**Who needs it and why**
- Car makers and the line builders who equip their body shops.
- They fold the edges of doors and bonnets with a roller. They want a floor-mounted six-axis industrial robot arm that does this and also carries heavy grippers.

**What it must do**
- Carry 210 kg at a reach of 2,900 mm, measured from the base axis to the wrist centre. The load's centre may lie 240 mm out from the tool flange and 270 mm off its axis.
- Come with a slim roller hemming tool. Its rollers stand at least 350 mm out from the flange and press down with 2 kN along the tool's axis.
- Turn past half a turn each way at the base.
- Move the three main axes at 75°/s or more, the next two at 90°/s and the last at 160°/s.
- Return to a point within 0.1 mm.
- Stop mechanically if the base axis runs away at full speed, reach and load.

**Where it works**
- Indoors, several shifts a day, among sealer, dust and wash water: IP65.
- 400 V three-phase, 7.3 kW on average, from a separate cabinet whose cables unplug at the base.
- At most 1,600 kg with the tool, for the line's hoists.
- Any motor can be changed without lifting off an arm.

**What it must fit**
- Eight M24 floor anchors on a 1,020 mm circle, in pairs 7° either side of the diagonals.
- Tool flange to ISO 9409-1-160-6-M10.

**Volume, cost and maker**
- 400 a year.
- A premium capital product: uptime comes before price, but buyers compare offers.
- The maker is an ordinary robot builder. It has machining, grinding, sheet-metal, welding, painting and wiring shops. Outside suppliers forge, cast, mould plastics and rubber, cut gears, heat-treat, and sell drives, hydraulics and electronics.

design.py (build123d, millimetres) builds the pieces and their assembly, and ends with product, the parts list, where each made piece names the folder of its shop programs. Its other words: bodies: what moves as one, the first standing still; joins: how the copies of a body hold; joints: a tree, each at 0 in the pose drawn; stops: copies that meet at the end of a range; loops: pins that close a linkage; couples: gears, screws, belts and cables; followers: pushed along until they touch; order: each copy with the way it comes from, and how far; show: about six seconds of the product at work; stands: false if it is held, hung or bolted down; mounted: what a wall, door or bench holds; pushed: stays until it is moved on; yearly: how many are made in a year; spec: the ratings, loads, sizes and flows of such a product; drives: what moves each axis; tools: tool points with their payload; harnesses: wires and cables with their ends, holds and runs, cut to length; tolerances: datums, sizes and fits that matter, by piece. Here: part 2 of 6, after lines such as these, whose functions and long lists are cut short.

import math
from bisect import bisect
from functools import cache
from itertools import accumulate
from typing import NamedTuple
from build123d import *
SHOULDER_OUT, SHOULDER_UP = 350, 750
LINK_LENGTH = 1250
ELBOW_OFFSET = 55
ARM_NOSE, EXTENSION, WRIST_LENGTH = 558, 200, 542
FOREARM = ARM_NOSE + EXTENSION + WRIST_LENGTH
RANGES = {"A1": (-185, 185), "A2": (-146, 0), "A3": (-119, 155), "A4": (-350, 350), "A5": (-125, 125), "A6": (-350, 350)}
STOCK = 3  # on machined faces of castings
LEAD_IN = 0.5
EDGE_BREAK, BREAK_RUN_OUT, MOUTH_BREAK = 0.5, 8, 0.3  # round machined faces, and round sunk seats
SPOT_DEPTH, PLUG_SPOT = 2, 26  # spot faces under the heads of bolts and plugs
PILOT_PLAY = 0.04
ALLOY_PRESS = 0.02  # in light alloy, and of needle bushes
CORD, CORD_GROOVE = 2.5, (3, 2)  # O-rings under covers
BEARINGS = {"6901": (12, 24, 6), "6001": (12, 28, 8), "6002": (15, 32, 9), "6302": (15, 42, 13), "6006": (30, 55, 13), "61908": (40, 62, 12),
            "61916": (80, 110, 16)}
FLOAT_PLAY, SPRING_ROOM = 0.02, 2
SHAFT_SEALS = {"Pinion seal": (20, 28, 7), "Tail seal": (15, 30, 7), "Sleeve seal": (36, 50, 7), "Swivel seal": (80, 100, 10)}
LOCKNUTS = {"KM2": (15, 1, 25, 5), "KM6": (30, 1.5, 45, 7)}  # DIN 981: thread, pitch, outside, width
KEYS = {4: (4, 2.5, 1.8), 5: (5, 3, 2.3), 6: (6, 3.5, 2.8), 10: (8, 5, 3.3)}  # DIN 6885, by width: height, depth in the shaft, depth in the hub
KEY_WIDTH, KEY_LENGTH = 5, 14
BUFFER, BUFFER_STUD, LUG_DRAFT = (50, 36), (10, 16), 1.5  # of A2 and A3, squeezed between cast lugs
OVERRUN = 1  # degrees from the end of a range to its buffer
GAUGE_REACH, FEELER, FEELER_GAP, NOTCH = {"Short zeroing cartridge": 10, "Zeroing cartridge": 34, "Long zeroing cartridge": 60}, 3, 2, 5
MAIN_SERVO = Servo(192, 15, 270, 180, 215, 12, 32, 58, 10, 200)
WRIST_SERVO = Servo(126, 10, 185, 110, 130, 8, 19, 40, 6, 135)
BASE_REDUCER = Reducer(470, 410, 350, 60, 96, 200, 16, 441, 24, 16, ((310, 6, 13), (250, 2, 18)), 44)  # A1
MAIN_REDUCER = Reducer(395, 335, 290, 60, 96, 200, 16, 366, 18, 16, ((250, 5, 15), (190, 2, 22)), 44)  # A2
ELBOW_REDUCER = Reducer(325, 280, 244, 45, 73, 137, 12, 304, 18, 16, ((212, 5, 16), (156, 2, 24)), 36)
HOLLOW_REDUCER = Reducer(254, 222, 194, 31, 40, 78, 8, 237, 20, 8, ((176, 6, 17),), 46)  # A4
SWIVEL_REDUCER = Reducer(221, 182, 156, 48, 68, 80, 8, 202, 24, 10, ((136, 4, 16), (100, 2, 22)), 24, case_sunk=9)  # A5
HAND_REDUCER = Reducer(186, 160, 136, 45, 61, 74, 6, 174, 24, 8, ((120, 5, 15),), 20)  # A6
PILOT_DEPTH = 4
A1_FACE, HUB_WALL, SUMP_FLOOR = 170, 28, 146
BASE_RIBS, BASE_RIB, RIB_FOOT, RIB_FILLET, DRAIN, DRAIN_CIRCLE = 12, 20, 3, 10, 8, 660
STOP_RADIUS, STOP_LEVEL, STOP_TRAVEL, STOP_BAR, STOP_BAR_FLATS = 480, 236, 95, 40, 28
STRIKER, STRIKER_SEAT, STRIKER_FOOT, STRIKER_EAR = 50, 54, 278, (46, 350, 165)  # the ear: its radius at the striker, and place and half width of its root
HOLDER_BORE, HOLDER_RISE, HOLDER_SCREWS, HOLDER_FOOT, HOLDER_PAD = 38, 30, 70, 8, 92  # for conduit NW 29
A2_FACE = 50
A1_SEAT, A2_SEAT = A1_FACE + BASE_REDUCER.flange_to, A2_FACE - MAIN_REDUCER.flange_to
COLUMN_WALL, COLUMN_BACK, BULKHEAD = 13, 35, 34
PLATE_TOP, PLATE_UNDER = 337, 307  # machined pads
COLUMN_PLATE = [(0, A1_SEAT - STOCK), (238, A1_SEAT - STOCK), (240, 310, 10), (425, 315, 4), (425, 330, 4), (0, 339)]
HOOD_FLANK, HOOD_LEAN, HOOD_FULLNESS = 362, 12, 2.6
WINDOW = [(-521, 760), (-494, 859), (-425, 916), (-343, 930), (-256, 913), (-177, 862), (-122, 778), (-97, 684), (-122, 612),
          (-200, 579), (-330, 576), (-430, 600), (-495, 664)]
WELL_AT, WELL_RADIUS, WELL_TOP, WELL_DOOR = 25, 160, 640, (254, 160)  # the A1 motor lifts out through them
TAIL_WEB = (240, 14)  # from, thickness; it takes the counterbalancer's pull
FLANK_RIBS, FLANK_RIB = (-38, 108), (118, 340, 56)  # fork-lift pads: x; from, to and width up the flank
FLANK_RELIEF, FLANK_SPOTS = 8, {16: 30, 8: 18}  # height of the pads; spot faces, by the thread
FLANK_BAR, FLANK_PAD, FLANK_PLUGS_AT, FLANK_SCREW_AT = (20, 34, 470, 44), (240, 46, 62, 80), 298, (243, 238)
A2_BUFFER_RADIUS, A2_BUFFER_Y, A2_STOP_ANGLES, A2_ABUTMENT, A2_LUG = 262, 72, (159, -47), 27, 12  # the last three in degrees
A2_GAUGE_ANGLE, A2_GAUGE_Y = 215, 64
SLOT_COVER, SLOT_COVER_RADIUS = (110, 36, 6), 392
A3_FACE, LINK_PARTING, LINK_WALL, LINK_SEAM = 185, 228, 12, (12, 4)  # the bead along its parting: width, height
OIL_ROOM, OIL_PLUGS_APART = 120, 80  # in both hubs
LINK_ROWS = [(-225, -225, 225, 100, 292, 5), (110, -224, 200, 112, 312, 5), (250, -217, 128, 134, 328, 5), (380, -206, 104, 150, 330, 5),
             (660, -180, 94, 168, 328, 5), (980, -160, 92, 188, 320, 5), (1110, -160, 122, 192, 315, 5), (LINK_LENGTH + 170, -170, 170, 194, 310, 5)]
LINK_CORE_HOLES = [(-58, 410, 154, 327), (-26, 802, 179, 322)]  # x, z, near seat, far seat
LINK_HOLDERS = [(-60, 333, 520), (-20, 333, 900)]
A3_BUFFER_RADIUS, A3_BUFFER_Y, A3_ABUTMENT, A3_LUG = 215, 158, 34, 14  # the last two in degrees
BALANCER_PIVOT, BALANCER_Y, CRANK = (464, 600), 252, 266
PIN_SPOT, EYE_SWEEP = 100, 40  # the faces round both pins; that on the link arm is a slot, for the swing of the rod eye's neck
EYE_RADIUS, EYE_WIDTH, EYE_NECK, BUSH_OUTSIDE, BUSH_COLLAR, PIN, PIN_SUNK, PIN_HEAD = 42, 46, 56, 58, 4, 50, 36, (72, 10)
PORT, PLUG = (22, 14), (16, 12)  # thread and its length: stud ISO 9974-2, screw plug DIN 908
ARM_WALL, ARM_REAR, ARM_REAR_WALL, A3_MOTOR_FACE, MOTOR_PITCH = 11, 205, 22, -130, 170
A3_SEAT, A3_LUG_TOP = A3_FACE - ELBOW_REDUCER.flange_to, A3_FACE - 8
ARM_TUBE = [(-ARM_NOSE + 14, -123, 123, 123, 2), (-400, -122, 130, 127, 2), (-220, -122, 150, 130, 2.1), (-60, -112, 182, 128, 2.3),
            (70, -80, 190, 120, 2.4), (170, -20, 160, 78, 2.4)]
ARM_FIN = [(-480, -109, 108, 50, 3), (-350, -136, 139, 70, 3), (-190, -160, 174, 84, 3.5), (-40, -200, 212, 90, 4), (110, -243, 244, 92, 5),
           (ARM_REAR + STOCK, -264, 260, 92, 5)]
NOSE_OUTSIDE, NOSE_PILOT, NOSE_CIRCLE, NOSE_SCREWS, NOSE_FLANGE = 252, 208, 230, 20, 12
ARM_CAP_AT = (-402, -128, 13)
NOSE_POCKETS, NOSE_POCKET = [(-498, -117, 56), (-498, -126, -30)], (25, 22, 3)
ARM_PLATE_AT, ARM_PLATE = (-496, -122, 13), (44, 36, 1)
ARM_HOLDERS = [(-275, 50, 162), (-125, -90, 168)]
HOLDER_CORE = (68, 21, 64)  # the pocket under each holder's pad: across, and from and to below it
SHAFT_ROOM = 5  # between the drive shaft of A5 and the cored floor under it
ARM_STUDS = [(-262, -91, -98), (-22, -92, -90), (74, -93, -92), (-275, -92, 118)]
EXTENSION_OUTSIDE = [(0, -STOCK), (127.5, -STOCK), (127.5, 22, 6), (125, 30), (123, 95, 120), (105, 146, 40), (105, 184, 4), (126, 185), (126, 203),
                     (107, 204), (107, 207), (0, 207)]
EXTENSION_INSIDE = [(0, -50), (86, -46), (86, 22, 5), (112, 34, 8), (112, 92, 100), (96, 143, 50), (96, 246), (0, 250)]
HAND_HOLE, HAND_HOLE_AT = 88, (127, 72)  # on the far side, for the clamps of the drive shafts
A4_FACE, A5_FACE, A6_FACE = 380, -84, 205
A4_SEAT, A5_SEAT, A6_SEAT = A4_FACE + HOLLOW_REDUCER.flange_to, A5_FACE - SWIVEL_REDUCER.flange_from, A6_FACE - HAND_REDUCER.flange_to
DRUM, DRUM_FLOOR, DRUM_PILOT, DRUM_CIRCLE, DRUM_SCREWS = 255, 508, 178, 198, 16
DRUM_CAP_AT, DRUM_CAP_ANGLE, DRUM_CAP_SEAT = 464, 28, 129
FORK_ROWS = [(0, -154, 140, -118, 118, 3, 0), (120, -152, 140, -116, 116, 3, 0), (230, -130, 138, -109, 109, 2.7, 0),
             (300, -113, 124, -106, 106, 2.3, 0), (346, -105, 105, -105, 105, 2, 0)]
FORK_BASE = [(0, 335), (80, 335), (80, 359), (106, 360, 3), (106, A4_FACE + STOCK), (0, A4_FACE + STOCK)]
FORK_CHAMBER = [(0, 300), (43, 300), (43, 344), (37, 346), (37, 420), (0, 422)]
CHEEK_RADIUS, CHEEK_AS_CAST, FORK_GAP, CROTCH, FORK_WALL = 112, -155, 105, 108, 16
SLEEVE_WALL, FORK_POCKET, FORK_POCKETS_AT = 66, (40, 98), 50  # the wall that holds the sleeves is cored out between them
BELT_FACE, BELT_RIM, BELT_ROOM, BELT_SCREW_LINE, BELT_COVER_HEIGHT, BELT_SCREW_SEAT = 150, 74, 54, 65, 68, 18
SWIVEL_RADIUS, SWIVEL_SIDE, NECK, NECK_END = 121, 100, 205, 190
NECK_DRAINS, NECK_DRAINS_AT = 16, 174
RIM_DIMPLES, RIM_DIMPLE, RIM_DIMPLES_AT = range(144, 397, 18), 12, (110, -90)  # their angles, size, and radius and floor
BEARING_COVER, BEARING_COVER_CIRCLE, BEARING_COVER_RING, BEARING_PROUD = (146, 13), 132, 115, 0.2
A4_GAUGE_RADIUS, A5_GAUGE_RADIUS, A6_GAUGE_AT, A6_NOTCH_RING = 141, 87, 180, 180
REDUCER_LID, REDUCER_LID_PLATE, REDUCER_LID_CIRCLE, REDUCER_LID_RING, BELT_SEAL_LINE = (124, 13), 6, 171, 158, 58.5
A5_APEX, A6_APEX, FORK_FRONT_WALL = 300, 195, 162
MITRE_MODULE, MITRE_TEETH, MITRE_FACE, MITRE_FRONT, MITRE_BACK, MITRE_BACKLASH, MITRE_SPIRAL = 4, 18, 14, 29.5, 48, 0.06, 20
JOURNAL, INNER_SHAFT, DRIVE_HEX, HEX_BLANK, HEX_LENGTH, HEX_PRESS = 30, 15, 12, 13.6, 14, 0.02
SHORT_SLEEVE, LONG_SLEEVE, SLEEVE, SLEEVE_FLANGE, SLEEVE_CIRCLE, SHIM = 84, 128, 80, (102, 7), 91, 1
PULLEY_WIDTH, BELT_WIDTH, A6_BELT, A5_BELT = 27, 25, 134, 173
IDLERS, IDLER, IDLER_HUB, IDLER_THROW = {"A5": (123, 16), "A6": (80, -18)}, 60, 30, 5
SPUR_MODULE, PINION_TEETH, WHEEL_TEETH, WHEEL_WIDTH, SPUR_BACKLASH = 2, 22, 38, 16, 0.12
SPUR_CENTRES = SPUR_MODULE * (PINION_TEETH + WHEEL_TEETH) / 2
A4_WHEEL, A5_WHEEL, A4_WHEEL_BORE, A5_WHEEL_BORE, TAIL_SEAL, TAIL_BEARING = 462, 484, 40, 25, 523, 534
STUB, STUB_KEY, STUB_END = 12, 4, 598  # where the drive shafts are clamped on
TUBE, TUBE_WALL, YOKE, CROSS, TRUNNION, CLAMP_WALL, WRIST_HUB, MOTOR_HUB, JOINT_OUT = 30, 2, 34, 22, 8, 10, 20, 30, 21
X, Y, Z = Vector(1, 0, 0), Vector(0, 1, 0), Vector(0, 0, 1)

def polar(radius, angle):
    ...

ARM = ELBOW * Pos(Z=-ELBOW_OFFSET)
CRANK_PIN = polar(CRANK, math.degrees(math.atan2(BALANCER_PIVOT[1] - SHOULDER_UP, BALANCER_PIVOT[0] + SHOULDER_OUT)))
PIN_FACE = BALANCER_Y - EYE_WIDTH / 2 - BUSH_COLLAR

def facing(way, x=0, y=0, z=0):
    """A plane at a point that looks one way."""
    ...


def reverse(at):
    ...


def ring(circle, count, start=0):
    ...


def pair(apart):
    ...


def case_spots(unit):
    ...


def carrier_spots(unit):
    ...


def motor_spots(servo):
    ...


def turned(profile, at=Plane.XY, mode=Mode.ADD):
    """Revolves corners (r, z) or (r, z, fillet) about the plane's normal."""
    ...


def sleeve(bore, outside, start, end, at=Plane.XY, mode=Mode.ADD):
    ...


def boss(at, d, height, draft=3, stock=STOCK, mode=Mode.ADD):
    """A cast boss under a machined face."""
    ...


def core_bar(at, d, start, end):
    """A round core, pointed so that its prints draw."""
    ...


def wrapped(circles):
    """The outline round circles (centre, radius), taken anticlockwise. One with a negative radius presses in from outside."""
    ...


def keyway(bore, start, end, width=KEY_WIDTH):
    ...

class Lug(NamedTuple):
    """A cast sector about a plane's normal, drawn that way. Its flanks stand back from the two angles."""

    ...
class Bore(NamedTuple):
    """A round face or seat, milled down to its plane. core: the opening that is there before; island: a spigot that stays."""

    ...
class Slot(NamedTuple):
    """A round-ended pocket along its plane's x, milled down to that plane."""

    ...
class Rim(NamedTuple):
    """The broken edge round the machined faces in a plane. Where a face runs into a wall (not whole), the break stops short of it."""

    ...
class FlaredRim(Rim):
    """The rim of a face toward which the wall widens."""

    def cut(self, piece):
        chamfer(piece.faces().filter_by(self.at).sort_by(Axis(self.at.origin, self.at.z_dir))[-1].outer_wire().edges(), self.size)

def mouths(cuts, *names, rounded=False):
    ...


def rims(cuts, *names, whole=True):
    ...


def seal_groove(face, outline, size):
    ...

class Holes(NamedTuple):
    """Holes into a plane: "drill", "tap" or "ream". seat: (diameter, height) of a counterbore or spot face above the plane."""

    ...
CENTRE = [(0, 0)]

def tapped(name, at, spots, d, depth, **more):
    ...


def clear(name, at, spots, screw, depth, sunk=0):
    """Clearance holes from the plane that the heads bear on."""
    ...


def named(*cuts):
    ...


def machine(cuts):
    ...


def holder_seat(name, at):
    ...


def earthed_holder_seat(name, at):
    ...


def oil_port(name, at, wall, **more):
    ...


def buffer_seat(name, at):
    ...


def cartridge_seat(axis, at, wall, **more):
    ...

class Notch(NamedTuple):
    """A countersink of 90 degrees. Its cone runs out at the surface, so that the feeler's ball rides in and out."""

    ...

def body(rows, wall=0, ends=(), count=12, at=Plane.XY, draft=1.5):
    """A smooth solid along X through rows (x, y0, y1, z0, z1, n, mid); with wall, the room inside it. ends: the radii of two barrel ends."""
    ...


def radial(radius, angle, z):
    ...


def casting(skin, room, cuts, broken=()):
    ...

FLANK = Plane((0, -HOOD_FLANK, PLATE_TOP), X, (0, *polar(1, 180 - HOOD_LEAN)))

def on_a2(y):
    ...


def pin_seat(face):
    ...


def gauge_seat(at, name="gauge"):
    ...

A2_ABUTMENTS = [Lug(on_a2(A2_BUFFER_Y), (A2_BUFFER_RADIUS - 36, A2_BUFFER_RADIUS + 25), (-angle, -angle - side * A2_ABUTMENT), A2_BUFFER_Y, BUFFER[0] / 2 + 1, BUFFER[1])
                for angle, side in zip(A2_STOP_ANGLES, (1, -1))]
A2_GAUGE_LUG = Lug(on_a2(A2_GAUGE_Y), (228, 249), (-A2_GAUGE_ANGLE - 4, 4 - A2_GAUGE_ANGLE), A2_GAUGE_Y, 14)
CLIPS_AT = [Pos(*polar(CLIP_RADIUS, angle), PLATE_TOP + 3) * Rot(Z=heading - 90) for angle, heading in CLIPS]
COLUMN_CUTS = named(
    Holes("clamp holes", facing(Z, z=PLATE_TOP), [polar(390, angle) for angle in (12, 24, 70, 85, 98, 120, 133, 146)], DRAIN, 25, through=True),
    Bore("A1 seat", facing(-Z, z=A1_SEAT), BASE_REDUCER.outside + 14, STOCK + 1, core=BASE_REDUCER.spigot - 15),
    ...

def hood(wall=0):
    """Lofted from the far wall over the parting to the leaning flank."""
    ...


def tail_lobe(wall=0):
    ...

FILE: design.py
@cache
def column_skin():
    with BuildPart() as skin:
        add(hood())
        split(bisect_by=Plane((0, 0, 318), X, (0, *polar(1, 88.8))))
        turned(COLUMN_PLATE)
        # The ear for the striker of A1's end stop runs in under the hood's flank
        tip, root, half = STRIKER_EAR
        with BuildSketch(Plane.XY.offset(PLATE_UNDER)):
            add(wrapped([(Vector(0, -STOP_RADIUS), tip), (Vector(half, -root), tip), (Vector(-half, -root), tip)]))
        extrude(amount=PLATE_TOP - PLATE_UNDER)
        turned([(0, STOCK - PIN_SUNK), (19, STOCK - PIN_SUNK, 4), (22, STOCK), (38, STOCK), (54, -PIN_FACE), (32, -PIN_FACE - 40, 12), (0, -PIN_FACE - 44)],
               COLUMN_CUTS["pin face"].at)
        boss(COLUMN_CUTS["tail screw"].at, 104, 200, draft=2, stock=0)
        add(tail_lobe())
        for at in (COLUMN_CUTS["A1 cartridge"].at, Plane(CLIPS_AT[0])):
            boss(at, 28, 12, stock=0)
        for name in ("lower holder", "upper holder"):
            boss(COLUMN_CUTS[name].at, HOLDER_PAD, 12, stock=0)
        for place in COLUMN_CUTS["cover screws"].places():
            boss(Plane(place), SLOT_COVER[1], 12, stock=0)
        for lug in (*A2_ABUTMENTS, A2_GAUGE_LUG):
            lug.cast()
        # The front abutment runs on round the hood's rim.
        root = [A2_ABUTMENTS[0].flank(k, A2_ABUTMENTS[0].radii[j]).origin - Y * A2_BUFFER_Y for k, j in ((0, 0), (0, 1), (1, 1), (1, 0))]
        extrude(Face(Wire.make_polygon(root)), 60, dir=-Y, taper=14)
        with BuildSketch(FLANK.offset(-4)):
            with Locations(*[(x, (FLANK_RIB[0] + FLANK_RIB[1]) / 2 - 12) for x in FLANK_RIBS]):
                SlotCenterToCenter(FLANK_RIB[1] - FLANK_RIB[0] - 24, FLANK_RIB[2], rotation=90)
            for x, y, *size in (FLANK_BAR, FLANK_PAD):
                with Locations((x, y)):
                    RectangleRounded(*size, 12)
        extrude(amount=FLANK_RELIEF + 4, taper=20)
    return skin.part


@cache
def column_room():
    def window(y, size):
        middle = Vector(-310, y, 740)
        return Wire([Edge.make_spline([middle + (Vector(x, y, z) - middle) * size for x, z in WINDOW], periodic=True)])

    with BuildPart() as room:
        add(hood(COLUMN_WALL))
        add(tail_lobe(COLUMN_WALL + 2))
        split(bisect_by=Plane.XY.offset(PLATE_TOP + 3))
        sleeve(0, 504, -BULKHEAD, 200, on_a2(A2_SEAT), Mode.SUBTRACT)
        u, v = polar(A2_BUFFER_RADIUS, A2_STOP_ANGLES[1] - A2_ABUTMENT / 2)
        sleeve(0, 64, -20, COLUMN_BACK, facing(Y, u - SHOULDER_OUT, 0, v + SHOULDER_UP), Mode.SUBTRACT)
        with Locations((TAIL_WEB[0], 0, BALANCER_PIVOT[1])):
            Box(300, 2 * HOOD_FLANK, TAIL_WEB[1], align=(Align.MIN, Align.CENTER, Align.CENTER), mode=Mode.SUBTRACT)
        add(Solid.make_loft([window(-190, 1.015), window(-390, 0.98)]))
        turned([(0, -60), (164.5, -60), (164.5, STOCK), (228, STOCK, 10), (234, 150), (0, 150)], on_a2(A2_SEAT))
        turned([(0, -76), (22, -76, 10), (30, 6 - PIN_FACE, 8), (0, 6 - PIN_FACE)], COLUMN_CUTS["pin face"].at)
        core_bar(Plane.XY, BASE_REDUCER.spigot - 2 * STOCK, 200, 345)
        sleeve(0, BASE_REDUCER.spigot + 11, PLATE_TOP + 4, 380)
        core_bar(facing(Z, WELL_AT, COLUMN_BACK), 2 * WELL_RADIUS, 372, WELL_TOP)
        with BuildSketch(facing(Y, WELL_AT, 0, WELL_TOP)):
            RectangleRounded(*WELL_DOOR, 30)
        extrude(amount=80, taper=1.5)
    return room.part


def make_rotating_column():
    return casting(column_skin(), column_room(), COLUMN_CUTS)


# ================================================================ Link arm
LINK_PLANE = Plane((0, 0, 0), Z, Y)
LINK_HUBS = [("A2", MAIN_REDUCER, facing(-Y, y=A2_FACE), 212), ("A3", ELBOW_REDUCER, facing(-Y, y=A3_FACE, z=LINK_LENGTH), 158)]
LINK_CAPS = [facing(way, x, y, z) for x, z, near, far in LINK_CORE_HOLES for way, y in ((-Y, near), (Y, far))]
A2_LUGS = [Lug(facing(-Y, y=A2_BUFFER_Y), (170, A2_BUFFER_RADIUS + 26), (face, face - side * A2_LUG), LINK_PARTING - A2_BUFFER_Y, A2_BUFFER_Y - A2_FACE)
           for stop, end, side in zip(A2_STOP_ANGLES, RANGES["A2"][::-1], (1, -1)) for face in [stop - 90 - end - side * OVERRUN]]
A3_MIDDLE = sum(RANGES["A3"]) / 2
A3_BLOCK = Lug(facing(-Y, y=A3_BUFFER_Y, z=LINK_LENGTH), (A3_BUFFER_RADIUS - 27, A3_BUFFER_RADIUS + 27),
               (A3_MIDDLE - 90 - A3_ABUTMENT / 2, A3_MIDDLE - 90 + A3_ABUTMENT / 2), LINK_PARTING - A3_BUFFER_Y, BUFFER[0] / 2 - 1, BUFFER[1])
LINK_EAR = facing(Y, -A3_BUFFER_RADIUS, A3_LUG_TOP + FEELER_GAP + GAUGE_REACH["Zeroing cartridge"], LINK_LENGTH)
CRANK_AT = Plane((CRANK_PIN[0], PIN_FACE, CRANK_PIN[1]), (-CRANK_PIN[1], 0, CRANK_PIN[0]), Y)
LINK_CUTS = named(
    *[cut for axis, unit, at, radius in LINK_HUBS for cut in (
        Bore(f"{axis} rim", at.offset(PILOT_DEPTH), 2 * radius + 6, STOCK + 1, core=OIL_ROOM),
        Bore(f"{axis} pilot", at, unit.carrier, PILOT_DEPTH, core=OIL_ROOM, fit=True),
        tapped(f"{axis} oil plugs", reverse(at).offset(HUB_WALL), pair(OIL_PLUGS_APART), PLUG[0], HUB_WALL - STOCK, through=True, fine=True,
               seat=(PLUG_SPOT, STOCK + 1)),
        clear(f"{axis} screws", reverse(at).offset(HUB_WALL), carrier_spots(unit), 16, HUB_WALL, sunk=STOCK + 1))],
    *[cut for k, at in enumerate(LINK_CAPS) for cut in (Bore(f"cap face {k}", at, 56, 8, core=36), Bore(f"cap seat {k}", at.offset(-16), 44, 16, core=38, fit=True))],
    *[buffer_seat(f"buffer {k}", A3_BLOCK.flank(k, A3_BUFFER_RADIUS)) for k in range(2)],
    Notch("A2 notch", Plane(facing(-Y, y=A2_GAUGE_Y - 1).location * radial(LINK_HUBS[0][3] + 0.5, A2_GAUGE_ANGLE, 0).location)),
    cartridge_seat("A3", LINK_EAR, LINK_EAR.origin.Y - A3_FACE, seat=(24, LINK_PARTING - LINK_EAR.origin.Y + 1)),
    *gauge_seat(facing(-Y, -108, 184, 980)),
    *gauge_seat(facing(-Y, 56, 186, 990), "rear gauge"),
    *pin_seat(Slot("pin face", CRANK_AT, EYE_SWEEP, PIN_SPOT, 66)),
    *earthed_holder_seat("holder 0", facing(Y, *LINK_HOLDERS[0])),
    holder_seat("holder 1", facing(Y, *LINK_HOLDERS[1])),
)
LINK_RIMS = rims(LINK_CUTS, "A2 rim", "A3 rim") + mouths(LINK_CUTS, *[f"cap face {k}" for k in range(len(LINK_CAPS))])


@cache
def link_skin():
    with BuildPart() as skin:
        add(body([(*row, LINK_PARTING) for row in LINK_ROWS], ends=(225, 170), count=60, at=LINK_PLANE))
        with BuildSketch(LINK_PLANE.offset(LINK_PARTING)):
            crest = [(along, front - LINK_SEAM[1]) for along, front, *_ in LINK_ROWS[1:-2]]
            Polygon((0, -200), *crest, (LINK_ROWS[-2][0], -130), align=None)
        extrude(amount=LINK_SEAM[0] / 2, both=True, taper=15)
        for _, _, at, radius in LINK_HUBS:
            boss(at.offset(PILOT_DEPTH), 2 * radius, LINK_PARTING - at.origin.Y, draft=1.5)
        # Lug of the counterbalancer
        with BuildSketch(facing(-Y, y=LINK_PARTING)):
            with Locations(CRANK_PIN):
                Circle(50)
            Polygon((150, -130), (CRANK_PIN[0] + 13, CRANK_PIN[1] - 48), (CRANK_PIN[0] + 42, CRANK_PIN[1] + 26), (165, 130), align=None)
        extrude(amount=79, taper=2)
        for lug in (*A2_LUGS, A3_BLOCK):
            lug.cast()
        with BuildSketch(facing(-Y, 30 - A3_BUFFER_RADIUS, LINK_PARTING, LINK_LENGTH)):
            SlotCenterToCenter(60, 36)
        ear = extrude(amount=LINK_PARTING - A3_FACE, taper=LUG_DRAFT, mode=Mode.PRIVATE)
        add(ear.fillet(2, ear.faces().sort_by(Axis.Y)[0].edges()))
        boss(LINK_CUTS["gauge"].at, 58, 24)
        boss(LINK_CUTS["rear gauge"].at, 58, 30)
        for k in range(len(LINK_HOLDERS)):
            boss(LINK_CUTS[f"holder {k}"].at, HOLDER_PAD, 16, stock=0)
        for _, _, at, _ in LINK_HUBS:
            turned([(0, -4), (OIL_ROOM / 2, -4, 3), (OIL_ROOM / 2 + 3, 10), (0, 10)], at, Mode.SUBTRACT)
    return skin.part


@cache
def link_room():
    with BuildPart() as room:
        add(body([(*row, LINK_PARTING) for row in LINK_ROWS[1:-1]], LINK_WALL, count=20, at=LINK_PLANE))
        for _, _, at, radius in LINK_HUBS:
            sleeve(0, 2 * radius + 4, -400, 0, at, Mode.SUBTRACT)
        x, z = polar(A3_BUFFER_RADIUS, A3_MIDDLE - 90)
        sleeve(0, 64, A3_FACE, LINK_PARTING, facing(Y, x, 0, LINK_LENGTH + z), Mode.SUBTRACT)
        for x, z, near, far in LINK_CORE_HOLES:
            turned([(0, near - 40), (17, near - 40), (20.5, LINK_PARTING), (17, far + 40), (0, far + 40)], facing(Y, x, 0, z))
        for _, _, at, radius in LINK_HUBS:
            deep = 330 - at.origin.Y
            turned([(0, 0), (radius - 22, 0, 10), (radius - 22 + deep / 30, deep), (0, deep)], reverse(at).offset(HUB_WALL + STOCK))
    return room.part


def make_link_arm(broken=LINK_RIMS):
    return casting(link_skin(), link_room(), LINK_CUTS, broken)


# ================================================================ Arm and extension
ARM_PLANE = Plane((0, 0, 0), X, -Y)
NOSE = facing(-X, -ARM_NOSE)
A3_MOTOR_AT = facing(-Y, 0, A3_MOTOR_FACE, ELBOW_OFFSET)
A3_SEAT_AT = facing(Y, 0, A3_SEAT, ELBOW_OFFSET)
ARM_CAP = facing(-Y, *ARM_CAP_AT)
SHAFT_LEVELS = {"A4": 1, "A5": -1, "A6": 0}
WRIST_MOTORS_AT = {axis: facing(X, ARM_REAR, 0, level * MOTOR_PITCH) for axis, level in SHAFT_LEVELS.items()}
A3_LUG_FACE = 180 - (RANGES["A3"][1] - A3_MIDDLE) - A3_ABUTMENT / 2 - OVERRUN
A3_RIB = Lug(facing(Y, 0, A3_BUFFER_Y, ELBOW_OFFSET), (A3_BUFFER_RADIUS + 2, A3_BUFFER_RADIUS + 20), (162, 198), A3_BUFFER_Y - 70, A3_LUG_TOP - A3_BUFFER_Y)
A3_LUGS = [A3_RIB._replace(radii=A3_BLOCK.radii, angles=(180 + side * A3_LUG_FACE, 180 + side * (A3_LUG_FACE - A3_LUG))) for side in (-1, 1)]
ARM_CUTS = named(
    Bore("A3 seat", A3_SEAT_AT, 352, 24, core=260),
    Bore("A3 bore", A3_SEAT_AT.offset(-79), ELBOW_REDUCER.spigot, 79, core=ELBOW_REDUCER.spigot - 10, fit=True),
    tapped("A3 screws", A3_SEAT_AT, case_spots(ELBOW_REDUCER), 12, 30),
    Bore("A3 motor face", A3_MOTOR_AT, 262, STOCK + 1, core=164),
    Bore("A3 motor pilot", A3_MOTOR_AT.offset(-8), MAIN_SERVO.spigot, 8, core=MAIN_SERVO.spigot - 12, fit=True),
    tapped("A3 motor", A3_MOTOR_AT, motor_spots(MAIN_SERVO), 12, 23),
    Notch("A3 notch", facing(Y, -A3_BUFFER_RADIUS, A3_LUG_TOP, ELBOW_OFFSET)),
    Bore("cap face", ARM_CAP, 110, STOCK + 1, core=70),
    Bore("cap seat", ARM_CAP.offset(-26), HAND_HOLE, 26, core=78, fit=True),
    *[Slot(f"nose pocket {k}", facing(-Y, *at), *NOSE_POCKET) for k, at in enumerate(NOSE_POCKETS)],
    Slot("plate pad", facing(-Y, *ARM_PLATE_AT), ARM_PLATE[0] / 2, ARM_PLATE[1] + 8, 6),
    *[tapped(f"stud {k}", facing(-Y, *at), CENTRE, 8, 14, seat=(28, 12)) for k, at in enumerate(ARM_STUDS)],
    holder_seat("side holder", Plane(ARM_HOLDERS[1], (0, *polar(1, 35)), (0, *polar(1, 125)))),
    holder_seat("top holder", Plane(ARM_HOLDERS[0], (*polar(1, 25), 0), Z)),
    Bore("nose face", NOSE, NOSE_OUTSIDE + 6, STOCK + 1, core=190),
    Bore("nose pilot", NOSE.offset(-6), NOSE_PILOT, 6, core=200, fit=True),
    tapped("nose screws", NOSE, ring(NOSE_CIRCLE, NOSE_SCREWS, 9), 10, 21),
    Slot("rear face", Plane((ARM_REAR, 0, 0), Z, X), 440, 200, STOCK + 1),
    *[cut for axis, at in WRIST_MOTORS_AT.items() for cut in (
        Bore(f"{axis} motor pilot", at.offset(-6), WRIST_SERVO.spigot, 6, core=100, fit=True),
        tapped(f"{axis} motor", at, motor_spots(WRIST_SERVO), 8, 17))],
)
ARM_RIMS = rims(ARM_CUTS, "A3 motor face", "nose face") + rims(ARM_CUTS, "A3 seat", "cap face", whole=False)
ARM_RIMS += [FlaredRim("rear face", ARM_CUTS["rear face"].at, size=2 * EDGE_BREAK)]


def arm_bodies(wall=0):
    return [body([(x, low, high, -half, half, n, 0) for x, low, high, half, n in rows], wall, at=ARM_PLANE) for rows in (ARM_TUBE, ARM_FIN)]


@cache
def arm_skin():
    with BuildPart() as skin:
        for solid in arm_bodies():
            add(solid)
        turned([(0, STOCK), (NOSE_OUTSIDE / 2, STOCK), (NOSE_OUTSIDE / 2, -24, 3), (116, -34), (0, -34)], NOSE)
        turned([(0, STOCK), (170, STOCK), (173, -A3_SEAT), (150, -A3_SEAT - 50), (0, -A3_SEAT - 50)], A3_SEAT_AT)
        with BuildSketch(A3_MOTOR_AT.offset(-60)):
            RectangleRounded(MAIN_SERVO.side + 22, MAIN_SERVO.side + 22, 34)
        extrude(amount=60 + STOCK, taper=8)
        boss(ARM_CAP, 104, 24, draft=10)
        # Stop lugs of A3, each with a web to the reducer's seat, and the rib that ties them
        A3_RIB.cast()
        for side, lug in zip((-1, 1), A3_LUGS):
            lug.cast()
            Lug(A3_SEAT_AT.offset(-20), (160, 195), (lug.angles[0] - side, lug.angles[1] + side), 20, 16).cast()
        for at in NOSE_POCKETS:
            with BuildSketch(facing(-Y, *at).offset(-16)):
                RectangleRounded(NOSE_POCKET[0] + NOSE_POCKET[1] + 12, NOSE_POCKET[1] + 12, 8)
            extrude(amount=15.5 + NOSE_POCKET[2], taper=5)
        with BuildSketch(ARM_CUTS["plate pad"].at.offset(-6)):
            RectangleRounded(ARM_PLATE[0] + 4, ARM_PLATE[1] + 4, 6)
        extrude(amount=6 + STOCK, taper=5)
        for k in range(len(ARM_STUDS)):
            boss(ARM_CUTS[f"stud {k}"].at, 24, 50, draft=6)
        boss(ARM_CUTS["side holder"].at, HOLDER_PAD, 50, stock=0)
        boss(ARM_CUTS["top holder"].at, HOLDER_PAD, 70, stock=0)
    return skin.part


@cache
def arm_room():
    with BuildPart() as room:
        for solid in arm_bodies(ARM_WALL):
            add(solid)
        # A trough in the floor, where the drive shaft of A5 passes
        sleeve(0, TUBE + 2 * SHAFT_ROOM, 0, SHAFT_SPAN.length, Plane(ARM.inverse() * DRIVE_SHAFTS["A5"]))
        split(bisect_by=facing(-X, ARM_REAR - ARM_REAR_WALL - 4))
        split(bisect_by=facing(X, 32 - ARM_NOSE))
        across, roof, root = HOLDER_CORE
        for name in ("side holder", "top holder"):
            turned([(0, -root), (across / 2 + 3, -root), (across / 2, -roof, 8), (0, -roof)], ARM_CUTS[name].at)
        turned([(0, -42), (167, -42), (187, -8), (187, 40), (0, 40)], A3_SEAT_AT, Mode.SUBTRACT)
        sleeve(0, 246, -34, 20, A3_MOTOR_AT, Mode.SUBTRACT)
        for k in range(len(ARM_STUDS)):
            sleeve(0, 20, -24, 20, ARM_CUTS[f"stud {k}"].at, Mode.SUBTRACT)
        turned([(0, -80), (137.5, -80), (134, 50), (0, 50)], A3_SEAT_AT)
        turned([(0, -50), (87, -50), (84, 40), (0, 40)], A3_MOTOR_AT)
        turned([(0, -40), (41, -40), (39, 30), (0, 30)], ARM_CAP)
        core_bar(NOSE, 200, -50, 60)
        for at in WRIST_MOTORS_AT.values():
            core_bar(at, 100, -32, 50)
    return room.part


def make_arm_housing(broken=ARM_RIMS):
    return casting(arm_skin(), arm_room(), ARM_CUTS, broken)


EXTENSION_CUTS = named(
    Bore("front face", facing(-Z), DRUM + 6, STOCK + 1, core=164),
    Bore("drum pilot", facing(-Z, z=6), DRUM_PILOT, 6, core=172, fit=True),
    tapped("drum screws", facing(-Z), ring(DRUM_CIRCLE, DRUM_SCREWS, 180 / DRUM_SCREWS), 8, 18),
    Bore("spigot end", facing(Z, z=EXTENSION + PILOT_DEPTH), 224, STOCK + 1, core=184),
    Bore("rear face", facing(Z, z=EXTENSION), NOSE_OUTSIDE + 6, 6, island=NOSE_PILOT - PILOT_PLAY),
    clear("nose screws", facing(Z, z=EXTENSION), ring(NOSE_CIRCLE, NOSE_SCREWS, 9), 10, 17),
    Bore("cap face", facing(Y, 0, *HAND_HOLE_AT), HAND_HOLE + 22, STOCK + 1),
    Bore("hand hole", facing(Y, 0, *HAND_HOLE_AT).offset(-30), HAND_HOLE, 30),
)
NOSE_SCREW_SEAT = [(106.5, 183), (130, 183), (130, EXTENSION - NOSE_FLANGE), (106.5, EXTENSION - NOSE_FLANGE)]
EXTENSION_RIMS = rims(EXTENSION_CUTS, "front face", "spigot end", "rear face") + rims(EXTENSION_CUTS, "cap face", whole=False)
NOSE_SCREW_RIM = Rim("screw seat", facing(-Z, z=EXTENSION - NOSE_FLANGE))


def revolved(profile, cuts={}):
    with BuildPart() as piece:
        turned(profile)
        machine(cuts)
    return piece.part


def extension_skin():
    with BuildPart() as skin:
        turned(EXTENSION_OUTSIDE)
        boss(EXTENSION_CUTS["cap face"].at, HAND_HOLE + 16, 24, draft=6)
    return skin.part


def make_arm_extension(broken=(*EXTENSION_RIMS, NOSE_SCREW_RIM)):
    with BuildPart() as piece:
        add(extension_skin())
        turned(EXTENSION_INSIDE, mode=Mode.SUBTRACT)
        turned(NOSE_SCREW_SEAT, mode=Mode.SUBTRACT)
        machine(EXTENSION_CUTS)
        for rim in broken:
            rim.cut(piece.part)
    return piece.part


# ================================================================ Wrist castings
DRUM_CAP = Plane((DRUM_CAP_AT, *polar(DRUM_CAP_SEAT, 180 + DRUM_CAP_ANGLE)), X, (0, *polar(1, 180 + DRUM_CAP_ANGLE)))
PINION_LEVELS = {axis: SHAFT_LEVELS[axis] * SPUR_CENTRES for axis in ("A4", "A5")}
BELT_END = facing(X, A5_APEX + BELT_RIM, A4_GAUGE_RADIUS)
DRUM_EAR = BELT_END.offset(FEELER_GAP + GAUGE_REACH["Long zeroing cartridge"])


def bearing_seat(name, mouth, size, core=0):
    _, outside, width = BEARINGS[size]
    return Bore(name, mouth.offset(-width), outside - ALLOY_PRESS, width, core, fit=True)


def seal_seat(name, mouth, seal, core, sunk=0):
    _, outside, width = SHAFT_SEALS[seal]
    return Bore(name, mouth.offset(-width - sunk), outside, width + sunk, core, fit=True)


# Each pinion runs in two bearings, flush with the floor and with the spigot's end
PINION_BEARING, PINION_NUT = BEARINGS["6302"], WRIST_LENGTH + PILOT_DEPTH - DRUM_FLOOR
PINION_FLOAT = DRUM_FLOOR + PINION_NUT - PINION_BEARING[2] - SPRING_ROOM
DRUM_CUTS = named(
    Bore("A4 seat", facing(-X, A4_SEAT), 2 * A4_GAUGE_RADIUS + 30, STOCK + 1, core=206),
    Bore("A4 bore", facing(-X, A4_SEAT + 40), HOLLOW_REDUCER.spigot, 40, core=214, fit=True),
    tapped("A4 screws", facing(-X, A4_SEAT), case_spots(HOLLOW_REDUCER), 8, 19),
    Bore("floor", facing(-X, DRUM_FLOOR), 176, STOCK + 1),
    clear("drum screws", facing(-X, DRUM_FLOOR + 10), ring(DRUM_CIRCLE, DRUM_SCREWS, 180 / DRUM_SCREWS), 8, 8, sunk=16),
    clear("screw ways", facing(X, WRIST_LENGTH + STOCK), ring(DRUM_CIRCLE, DRUM_SCREWS, 180 / DRUM_SCREWS), 8, 22),
    Holes("shaft ways", facing(X, WRIST_LENGTH + PILOT_DEPTH + STOCK), [(0, level * SPUR_CENTRES) for level in (-1, 0, 1)], 25, 44, through=True),
    bearing_seat("hollow shaft bearing", facing(-X, DRUM_FLOOR), "61908", 25),
    Bore("bearing relief", facing(-X, TAIL_SEAL), 54, 3, core=25),
    seal_seat("tail seal", facing(-X, TAIL_SEAL), "Tail seal", 25),
    Bore("inner shaft bearing", facing(-X, TAIL_BEARING + 8), BEARINGS["6001"][1] - ALLOY_PRESS, TAIL_BEARING - TAIL_SEAL + 1, core=25, fit=True),
    *[bearing_seat(f"{axis} front bearing", facing(-X, DRUM_FLOOR, 0, z), "6302", 25) for axis, z in PINION_LEVELS.items()],
    *[seal_seat(f"{axis} seal", facing(-X, DRUM_FLOOR + PINION_BEARING[2], 0, z), "Pinion seal", 25, sunk=1) for axis, z in PINION_LEVELS.items()],
    Bore("spigot end", facing(X, WRIST_LENGTH + PILOT_DEPTH), 192, STOCK + 1),
    Bore("rear face", facing(X, WRIST_LENGTH), DRUM + 6, 6, island=DRUM_PILOT - PILOT_PLAY),
    *[Bore(f"{axis} rear bearing", facing(X, PINION_FLOAT, 0, z), PINION_BEARING[1] + FLOAT_PLAY, WRIST_LENGTH + PILOT_DEPTH - PINION_FLOAT, core=25, fit=True)
      for axis, z in PINION_LEVELS.items()],
    Bore("cap face", DRUM_CAP, 84, STOCK + 1),
    tapped("cap screw", DRUM_CAP, CENTRE, 8, 13),
    *[oil_port(name, Plane(facing(X, A5_WHEEL).location * radial(DRUM / 2, angle, 0).location), 21) for name, angle in (("filler", 60), ("drain", -75))],
    cartridge_seat("A4", DRUM_EAR, DRUM_EAR.origin.X - A4_SEAT),
)


@cache
def drum_skin():
    with BuildPart() as skin:
        front, rear = A4_SEAT - STOCK, WRIST_LENGTH + STOCK
        turned([(0, front), (DRUM / 2 + 1, front), (DRUM / 2 - 1.5, rear), (93, rear), (92, rear + PILOT_DEPTH), (0, rear + PILOT_DEPTH)], facing(X))
        boss(DRUM_CAP, 78, 14, draft=8)
        with BuildSketch(facing(X, front, A4_GAUGE_RADIUS - 10)):
            SlotCenterToCenter(20, 22)
        extrude(amount=DRUM_EAR.origin.X - front, taper=2)
    return skin.part


def drum_room():
    with BuildPart() as room:
        turned([(0, A4_SEAT - 50), (109, A4_SEAT - 50), (107, DRUM_FLOOR - STOCK, 3), (0, DRUM_FLOOR - STOCK)], facing(X))
    return room.part


def make_wrist_housing():
    return casting(drum_skin(), drum_room(), DRUM_CUTS)


def sleeve_seat(name, apex, length, wall, spot=0):
    """Face, bore and screws for a bearing sleeve, from the apex of its mitre gear."""
    face = apex.offset(length - SLEEVE_FLANGE[1] - SHIM)
    return (Bore(name + " face", face, SLEEVE_FLANGE[0] + 2, spot or STOCK + 2, core=SLEEVE - 10),
            Bore(name + " bore", face.offset(-wall), SLEEVE, wall, core=SLEEVE - 2 * STOCK, fit=True),
            tapped(name, face, ring(SLEEVE_CIRCLE, 4, 45), 5, 10))


CROSS_SHAFTS = {"A5 cross": A5_APEX, "A6 cross": A6_APEX, "A6 centre": 0}
BELT_AT = facing(Y, A5_APEX / 2, BELT_FACE)
BELT_SCREWS = [(u * A5_APEX / 2, v * BELT_SCREW_LINE) for u in (-0.75, -0.25, 0.25, 0.75) for v in (-1, 1)]
BELT_SCREWS += [(u * (A5_APEX / 2 + polar(BELT_SCREW_LINE, 45)[0]), v * polar(BELT_SCREW_LINE, 45)[1]) for u in (-1, 1) for v in (-1, 1)]
# The crotch lies along the swivel's neck at either end of A5's range.
CROTCH_FACES = [Plane(Rot(Y=side * (RANGES["A5"][1] - 90)) * facing(-X, CROTCH, 0, side * 160).location) for side in (-1, 1)]
CHEEK = -A5_SEAT - FORK_GAP

FORK_CUTS = named(
    Slot("cover face", BELT_AT, A5_APEX, 2 * BELT_RIM + 6, STOCK + 1),
    tapped("cover screws", BELT_AT, BELT_SCREWS, 6, 14),
    *[cut for name, x in CROSS_SHAFTS.items() for cut in sleeve_seat(name, facing(Y, x), LONG_SLEEVE, 52 if x else 17)],
    tapped("idlers", facing(Y, y=A6_BELT), [(u + IDLER_THROW, v) for u, v in IDLERS.values()], 8, 16, seat=(28, STOCK + 1)),
    Bore("A5 seat", facing(-Y, y=A5_SEAT), 2 * CHEEK_RADIUS + 2, A5_SEAT - CHEEK_AS_CAST + 1, core=SWIVEL_REDUCER.spigot - 10),
    Bore("A5 bore", facing(-Y, y=4 - FORK_GAP), SWIVEL_REDUCER.spigot, CHEEK + 4, core=SWIVEL_REDUCER.spigot - 2 * STOCK, fit=True),
    tapped("A5 screws", facing(-Y, y=A5_SEAT), case_spots(SWIVEL_REDUCER), 8, CHEEK, through=True),
    *gauge_seat(Plane((132, -151, 6), Z, -Y)),
    Bore("A4 face", facing(X, A4_FACE), 218, STOCK + 1, core=70),
    *sleeve_seat("A5 input", facing(X, A5_APEX), SHORT_SLEEVE, 33),
    Holes("nose bearing", facing(X, FORK_FRONT_WALL), CENTRE, BEARINGS["6901"][1], BEARINGS["6901"][2] + 2, "ream"),
    tapped("A4 screws", facing(X, A4_FACE), [(u, v) for u, v in carrier_spots(HOLLOW_REDUCER) if u < BELT_RIM], 8, 22, through=True),
    tapped("A4 blind screws", facing(X, A4_FACE), [(u, v) for u, v in carrier_spots(HOLLOW_REDUCER) if u > BELT_RIM], 8, 32),
    oil_port("oil plug", facing(Z, 275, 0, 110), 21, seat=(PLUG_SPOT + 4, STOCK + 1)),
    Notch("A4 notch", BELT_END),
    cartridge_seat("A5", facing(Y, -A5_GAUGE_RADIUS, SWIVEL_SIDE + FEELER_GAP + GAUGE_REACH["Zeroing cartridge"]), 31),
    *[tapped(f"buffer {k}", at, CENTRE, 6, 10) for k, at in enumerate(CROTCH_FACES)],
)
FORK_RIMS = rims(FORK_CUTS, "cover face", "A4 face") + rims(FORK_CUTS, "A5 seat", whole=False)


@cache
def fork_skin():
    with BuildPart() as skin:
        add(body(FORK_ROWS))
        turned(FORK_BASE, facing(X))
        sleeve(0, 2 * CHEEK_RADIUS, 90, -CHEEK_AS_CAST, facing(-Y))
        boss(FORK_CUTS["oil plug"].at, PLUG_SPOT + 1, 8, draft=15)
        boss(FORK_CUTS["A5 cartridge"].at, 20, 10, stock=0)
        turned([(0, 90), (100, 90), (100, 130, 14), (0, 133)], facing(Y))
        with BuildSketch(BELT_AT.offset(STOCK)):
            SlotCenterToCenter(A5_APEX, 2 * BELT_RIM)
        extrude(amount=-95)
        slant = math.radians(RANGES["A5"][1] - 90)
        for z in (-130, 0, 130):
            with BuildSketch(facing(Z, CROTCH / math.cos(slant) + abs(z) * math.tan(slant), 0, z)):
                RectangleRounded(500, 2 * FORK_GAP + abs(z) / 20, 28, align=(Align.MAX, Align.CENTER))
        loft(ruled=True, mode=Mode.SUBTRACT)
    return skin.part


@cache
def fork_room():
    with BuildPart() as room:
        add(body(FORK_ROWS, FORK_WALL))
        for limit in (*(face.offset(-FORK_WALL) for face in CROTCH_FACES), facing(X, 331), facing(Y, y=SLEEVE_WALL), facing(-X, FORK_FRONT_WALL)):
            split(bisect_by=limit, keep=Keep.BOTTOM)
        turned(FORK_CHAMBER, facing(X))
        for x in (A5_APEX, A6_APEX):
            turned([(0, 18), (41.5, 18), (41.5, 68), (37, 72), (37, 130), (0, 130)], facing(Y, x))
        across, roof = FORK_POCKET
        for side in (-1, 1):
            turned([(0, SLEEVE_WALL - 4), (across / 2 + 2, SLEEVE_WALL - 4), (across / 2, roof, 12), (0, roof)],
                   facing(Y, (A5_APEX + A6_APEX) / 2, 0, side * FORK_POCKETS_AT))
        bore = SWIVEL_REDUCER.spigot / 2 - STOCK
        turned([(0, -200), (bore, -196), (bore, -98), (37, -90), (37, 130), (0, 130)], facing(Y))
        with BuildSketch(facing(Y, A5_APEX / 2, LONG_SLEEVE - SLEEVE_FLANGE[1] + STOCK)):
            SlotCenterToCenter(A5_APEX, 2 * BELT_ROOM)
        extrude(amount=65)
        for place in FORK_CUTS["idlers"].places():
            boss(Plane(place), 24, 14, mode=Mode.SUBTRACT)
    return room.part


def make_wrist_fork(broken=FORK_RIMS):
    return casting(fork_skin(), fork_room(), FORK_CUTS, broken)


SWIVEL_GAUGE_RECESS, SWIVEL_GAUGE = gauge_seat(facing(-Y, 0, -99, 139))
COVER_SEAT, SUPPORT_SEAT = facing(Y, y=SWIVEL_SIDE - BEARING_COVER[1]), BEARINGS["61916"][2] - BEARING_PROUD
SWIVEL_CUTS = named(
    Bore("reducer relief", facing(-Y, y=A5_FACE - PILOT_DEPTH), SWIVEL_REDUCER.spigot + 6, SWIVEL_SIDE + A5_FACE, core=68),
    # Faced where it turns under the fork's cheek
    Bore("near face", facing(-Y, y=-SWIVEL_SIDE), 2 * CHEEK_RADIUS + 2, STOCK + 1, core=SWIVEL_REDUCER.spigot),
    Bore("A5 pilot", facing(-Y, y=A5_FACE), SWIVEL_REDUCER.carrier, PILOT_DEPTH, core=68, fit=True),
    tapped("A5 screws", facing(-Y, y=A5_FACE), carrier_spots(SWIVEL_REDUCER), 10, 22),
    SWIVEL_GAUGE,
    *[Bore(f"dimple {k}", facing(-Y, x, RIM_DIMPLES_AT[1], z), RIM_DIMPLE, 18) for k, (x, z) in enumerate(polar(RIM_DIMPLES_AT[0], angle) for angle in RIM_DIMPLES)],
    Bore("far face", facing(Y, y=SWIVEL_SIDE), 2 * A5_GAUGE_RADIUS + 16, STOCK + 1, core=90),
    Bore("cover seat", COVER_SEAT, BEARING_COVER[0], BEARING_COVER[1], core=BEARING_COVER[0] - 46, fit=True),
    Bore("support bearing", COVER_SEAT.offset(-SUPPORT_SEAT), BEARINGS["61916"][1] - ALLOY_PRESS, SUPPORT_SEAT, core=100, fit=True),
    tapped("cover screws", COVER_SEAT, ring(BEARING_COVER_CIRCLE, 6), 5, 11),
    Bore("neck end", facing(Z, z=NECK_END), NECK + 6, STOCK + 1, core=146),
    Bore("A6 seat", facing(Z, z=A6_SEAT), HAND_REDUCER.outside + 2, NECK_END - A6_SEAT, core=150),
    Bore("A6 bore", facing(Z, z=A6_SEAT - 15), HAND_REDUCER.spigot, 15, core=150, fit=True),
    tapped("A6 screws", facing(Z, z=A6_SEAT), case_spots(HAND_REDUCER), 6, 16),
    *sleeve_seat("A6 pinion", Plane.XY, SHORT_SLEEVE, 28),
    Notch("A5 notch", facing(Y, 0, SWIVEL_SIDE, A5_GAUGE_RADIUS)),
    cartridge_seat("A6", facing(Y, 0, A6_NOTCH_RING / 2 + FEELER_GAP + GAUGE_REACH["Short zeroing cartridge"], A6_GAUGE_AT), 9, seat=(18, 1)),
    oil_port("A6 filler", facing(Y, 0, 95, 108), 21, seat=(20, 6)),
    oil_port("gear filler", facing(-Z, 0, 35, -SWIVEL_RADIUS), 14),
    *[Holes(f"drain {k}", radial(NECK / 2, (k + 0.5) * 360 / NECK_DRAINS, NECK_DRAINS_AT), CENTRE, DRAIN, 9, through=True) for k in range(NECK_DRAINS)],
)
SWIVEL_RIMS = rims(SWIVEL_CUTS, "neck end")


@cache
def swivel_skin():
    with BuildPart() as skin:
        side = SWIVEL_SIDE + STOCK
        turned([(0, -side), (SWIVEL_RADIUS, -side, 20), (SWIVEL_RADIUS, side, 44), (0, side)], facing(Y))
        turned([(0, 20), (96, 20), (96, 112, 20), (NECK / 2, 126, 10), (NECK / 2, 160), (NECK / 2 - 2, 163), (NECK / 2, 166),
                (NECK / 2, NECK_END + STOCK), (0, NECK_END + STOCK)])
        SWIVEL_GAUGE_RECESS.cut()
    return skin.part


@cache
def swivel_room():
    with BuildPart() as room:
        turned([(0, -53), (78, -52, 6), (84, -74, 8), (108, -74, 14), (108, 60, 30), (94, 77, 10), (78, 78, 6), (72, 66, 6), (0, 65)], facing(Y))
        split(bisect_by=facing(-Z, z=52))
        turned([(0, -137), (36, -135), (36, 0), (50, 2), (50, 135), (0, 137)], facing(Y))
        # The neck is cast thicker under its groove, so that its rim is fed; the padding is bored out.
        turned([(0, 40), (37, 40), (37, 79), (75, 80, 8), (75, A6_SEAT + STOCK), (85, A6_SEAT + 4), (85, 163), (91, NECK_END - 10), (91, 235), (0, 239)])
    return room.part


def make_swivel_housing(broken=SWIVEL_RIMS):
    return casting(swivel_skin(), swivel_room(), SWIVEL_CUTS, broken)


BELT_COVER_CUTS = named(
    Slot("joint face", facing(-Z), A5_APEX, 2 * BELT_RIM + 6, STOCK + 1),
    seal_groove(facing(-Z), SlotCenterToCenter(A5_APEX, 2 * BELT_SEAL_LINE), CORD_GROOVE),
    clear("screws", facing(Z, z=BELT_SCREW_SEAT), BELT_SCREWS, 6, BELT_SCREW_SEAT)._replace(seat=(16, BELT_COVER_HEIGHT - BELT_SCREW_SEAT)),
)
BELT_COVER_RIMS = rims(BELT_COVER_CUTS, "joint face") + mouths(BELT_COVER_CUTS, "screws", rounded=True)


@cache
def belt_cover_skin():
    with BuildPart() as skin:
        with BuildSketch(Plane.XY.offset(-STOCK)):
            SlotCenterToCenter(A5_APEX, 2 * BELT_RIM)
        extrude(amount=BELT_COVER_HEIGHT + STOCK, taper=6)
        fillet(skin.faces().sort_by(Axis.Z)[-1].edges(), 20)
    return skin.part


def belt_cover_room():
    with BuildPart() as room:
        with BuildSketch(Plane.XY.offset(-STOCK)):
            SlotCenterToCenter(A5_APEX, 2 * BELT_ROOM)
        extrude(amount=BELT_COVER_HEIGHT + STOCK - 6, taper=2)
        fillet(room.faces().sort_by(Axis.Z)[-1].edges(), 8)
    return room.part


def make_belt_cover(broken=BELT_COVER_RIMS):
    return casting(belt_cover_skin(), belt_cover_room(), BELT_COVER_CUTS, broken)


# ================================================================ Wrist gearing, in a bath of semi-fluid grease NLGI 00
PRESSURE_ANGLE = math.radians(20)
MITRE_PITCH = MITRE_MODULE * MITRE_TEETH / 2
MITRE_CONE = MITRE_PITCH * math.sqrt(2)
MITRE_TOE = 1 - MITRE_FACE / MITRE_CONE
SHAFT_HEAD = MITRE_FRONT - 3
GEAR_KEY = (MITRE_FRONT + MITRE_BACK) / 2


def flank_point(pitch_radius, module, backlash, radius):
    """Radius and angle, from the middle of a tooth gap, of a point on the involute."""
    def involute(angle):
        return math.tan(angle) - angle

    rolled = math.acos(min(1, pitch_radius * math.cos(PRESSURE_ANGLE) / radius))
    return radius, math.degrees((math.pi * module / 2 + backlash) / (2 * pitch_radius) + involute(rolled) - involute(PRESSURE_ANGLE))


def on_back_cone(height, size=1):
    return size * (MITRE_PITCH + height / math.sqrt(2)), size * (MITRE_PITCH - height / math.sqrt(2))


def mitre_flank(side, size):
    """One flank of the tooth gap on +X, at a share of the cone distance."""
    points = []
    for height in (-1.25, 0, 1.3):
        along, across = polar(*flank_point(MITRE_CONE, MITRE_MODULE, MITRE_BACKLASH, MITRE_CONE + height * MITRE_MODULE))
        r, z = on_back_cone(along - MITRE_CONE, size)
        points.append((r, side * size * across, z))
    return Edge.make_three_point_arc(*points)


def stepped(start, steps, bore=(), edge=LEAD_IN):
    """The profile of a turned piece: (diameter, end) for each step outside and inside, with a lead-in on each corner that stands out."""
    def side(rows, out):
        points, z = [], start
        for k, (d, end) in enumerate(rows):
            first, last = (not 0 <= j < len(rows) or out * (d - rows[j][0]) >= 4 * edge for j in (k - 1, k + 1))
            points += [(d / 2 - out * edge, z), (d / 2, z + edge)] if first else [(d / 2, z)]
            points += [(d / 2, end - edge), (d / 2 - out * edge, end)] if last else [(d / 2, end)]
            z = end
        return points

    return side(steps, 1) + (side(bore, -1)[::-1] if bore else [(0, steps[-1][1]), (0, start)])


MITRE_BLANK = [(JOURNAL / 2 + LEAD_IN, MITRE_FRONT), (2 * MITRE_PITCH * MITRE_TOE - MITRE_FRONT, MITRE_FRONT), on_back_cone(MITRE_MODULE, MITRE_TOE),
               on_back_cone(MITRE_MODULE), (31, 41), (22, 41), (22, MITRE_BACK - 1.5), (19, MITRE_BACK - 1), (19, MITRE_BACK), (JOURNAL / 2, MITRE_BACK),
               (JOURNAL / 2, MITRE_FRONT + LEAD_IN)]


def make_mitre_gear(hand):
    """hand: 1 right, -1 left. The spiral is slight, so that the thrust parts the pair in both senses of turning."""
    with BuildPart() as gear:
        turned(MITRE_BLANK)
        outlines, middle = [], (1 + MITRE_TOE) / 2
        for size in (MITRE_TOE - 0.06, middle, 1.06):
            left, right = mitre_flank(1, size), mitre_flank(-1, size)
            twist = hand * math.degrees(math.sqrt(2) * math.tan(math.radians(MITRE_SPIRAL)) * math.log(size / middle))
            outlines.append(Rot(Z=twist) * Wire([left, Edge.make_line(left @ 1, right @ 1), right, Edge.make_line(right @ 0, left @ 0)]))
        with PolarLocations(0, MITRE_TEETH):
            add(Solid.make_loft(outlines), mode=Mode.SUBTRACT)
        keyway(JOURNAL, MITRE_FRONT, MITRE_BACK)
    return gear.part


def spur_gaps(teeth, start, end):
    pitch = SPUR_MODULE * teeth / 2
    root, tip = pitch - 1.25 * SPUR_MODULE, pitch + 1.1 * SPUR_MODULE
    foot = max(pitch * math.cos(PRESSURE_ANGLE), root + 0.3)
    flank = [flank_point(pitch, SPUR_MODULE, SPUR_BACKLASH, foot + (tip - foot) * (k / 5) ** 1.5) for k in range(6)]
    with BuildSketch(Plane.XY.offset(start)) as gaps:
        with BuildLine() as outline:
            for side in (-1, 1):
                Spline(*[polar(r, side * angle) for r, angle in flank])
            Polyline(polar(*flank[0]), polar(root, flank[0][1]), polar(root, -flank[0][1]), polar(foot, -flank[0][1]))
            Line(polar(*flank[-1]), polar(tip, -flank[-1][1]))
        with PolarLocations(0, teeth, 180 / teeth):
            add(Face(outline.wire()))
    extrude(gaps.sketch, end - start, dir=Z, mode=Mode.SUBTRACT)


class Shaft(NamedTuple):
    """keys: (diameter, middle) of each key seat; drive_hex: root and tip of the hexagon that a screw draws into an input gear; thread: size of locknut, from, to."""

    profile: list
    keys: tuple = ()
    drive_hex: tuple = ()
    thread: tuple = ()

    @property
    def cuts(self):
        seats = [Slot(f"key seat {k}", Plane((d / 2 - KEYS[width][1], 0, z), Z, X), KEY_LENGTH - width, width, KEYS[width][1])
                 for k, (d, z) in enumerate(self.keys) for width in [STUB_KEY if d == STUB else KEY_WIDTH]]
        if self.drive_hex:
            root, tip = self.drive_hex
            seats.append(tapped("end screw", facing(Z if tip > root else -Z, z=tip), CENTRE, 6, 14))
        return named(*seats)

    def build(self):
        turned(self.profile)
        if self.drive_hex:
            root, tip = self.drive_hex
            with BuildSketch(Plane.XY.offset(root)) as flats:
                Circle(HEX_BLANK / 2 + 0.5)
                RegularPolygon((DRIVE_HEX + HEX_PRESS) / 2, 6, major_radius=False, mode=Mode.SUBTRACT)
            extrude(flats.sketch, tip - root, mode=Mode.SUBTRACT)
        machine(self.cuts)


def gear_shaft(nut_at, tail=(), bore=(), keys=(), hex_at=0, start=SHAFT_HEAD, nose=()):
    """A shaft whose head and locknut clamp a mitre gear and what lies behind it."""
    thread_end = nut_at + LOCKNUTS["KM6"][3] + 1
    steps = [*nose, (36, MITRE_FRONT), (JOURNAL, thread_end), *tail] + ([(HEX_BLANK, hex_at + HEX_LENGTH)] if hex_at else [])
    return Shaft(stepped(start, steps, bore), ((JOURNAL, GEAR_KEY), *keys), (hex_at, hex_at + HEX_LENGTH) if hex_at else (), ("KM6", thread_end, nut_at - 1))


def pinion_shaft(front):
    """A shaft through the floor of the wrist housing, with a locknut and a keyed stub behind it."""
    nut, end = PINION_NUT, STUB_END - DRUM_FLOOR
    steps = [(SPUR_MODULE * (PINION_TEETH + 2), front + PINION_WIDTH), (20, 0), (INNER_SHAFT, nut + 6), (STUB, end)]
    return Shaft(stepped(front, steps), ((STUB, end - WRIST_HUB / 2),), thread=("KM2", nut + 6, nut - 1))


# All three drive shafts are drawn at one length, so the straight one of A6 begins further forward.
MOTOR_JOINT = FOREARM + ARM_REAR - WRIST_SERVO.shaft_length - JOINT_OUT
SHAFT_SPAN = Vector(MOTOR_JOINT - STUB_END - JOINT_OUT, MOTOR_PITCH - SPUR_CENTRES)
A6_STUB_END = round(MOTOR_JOINT - SHAFT_SPAN.length - JOINT_OUT - A6_APEX, 1)
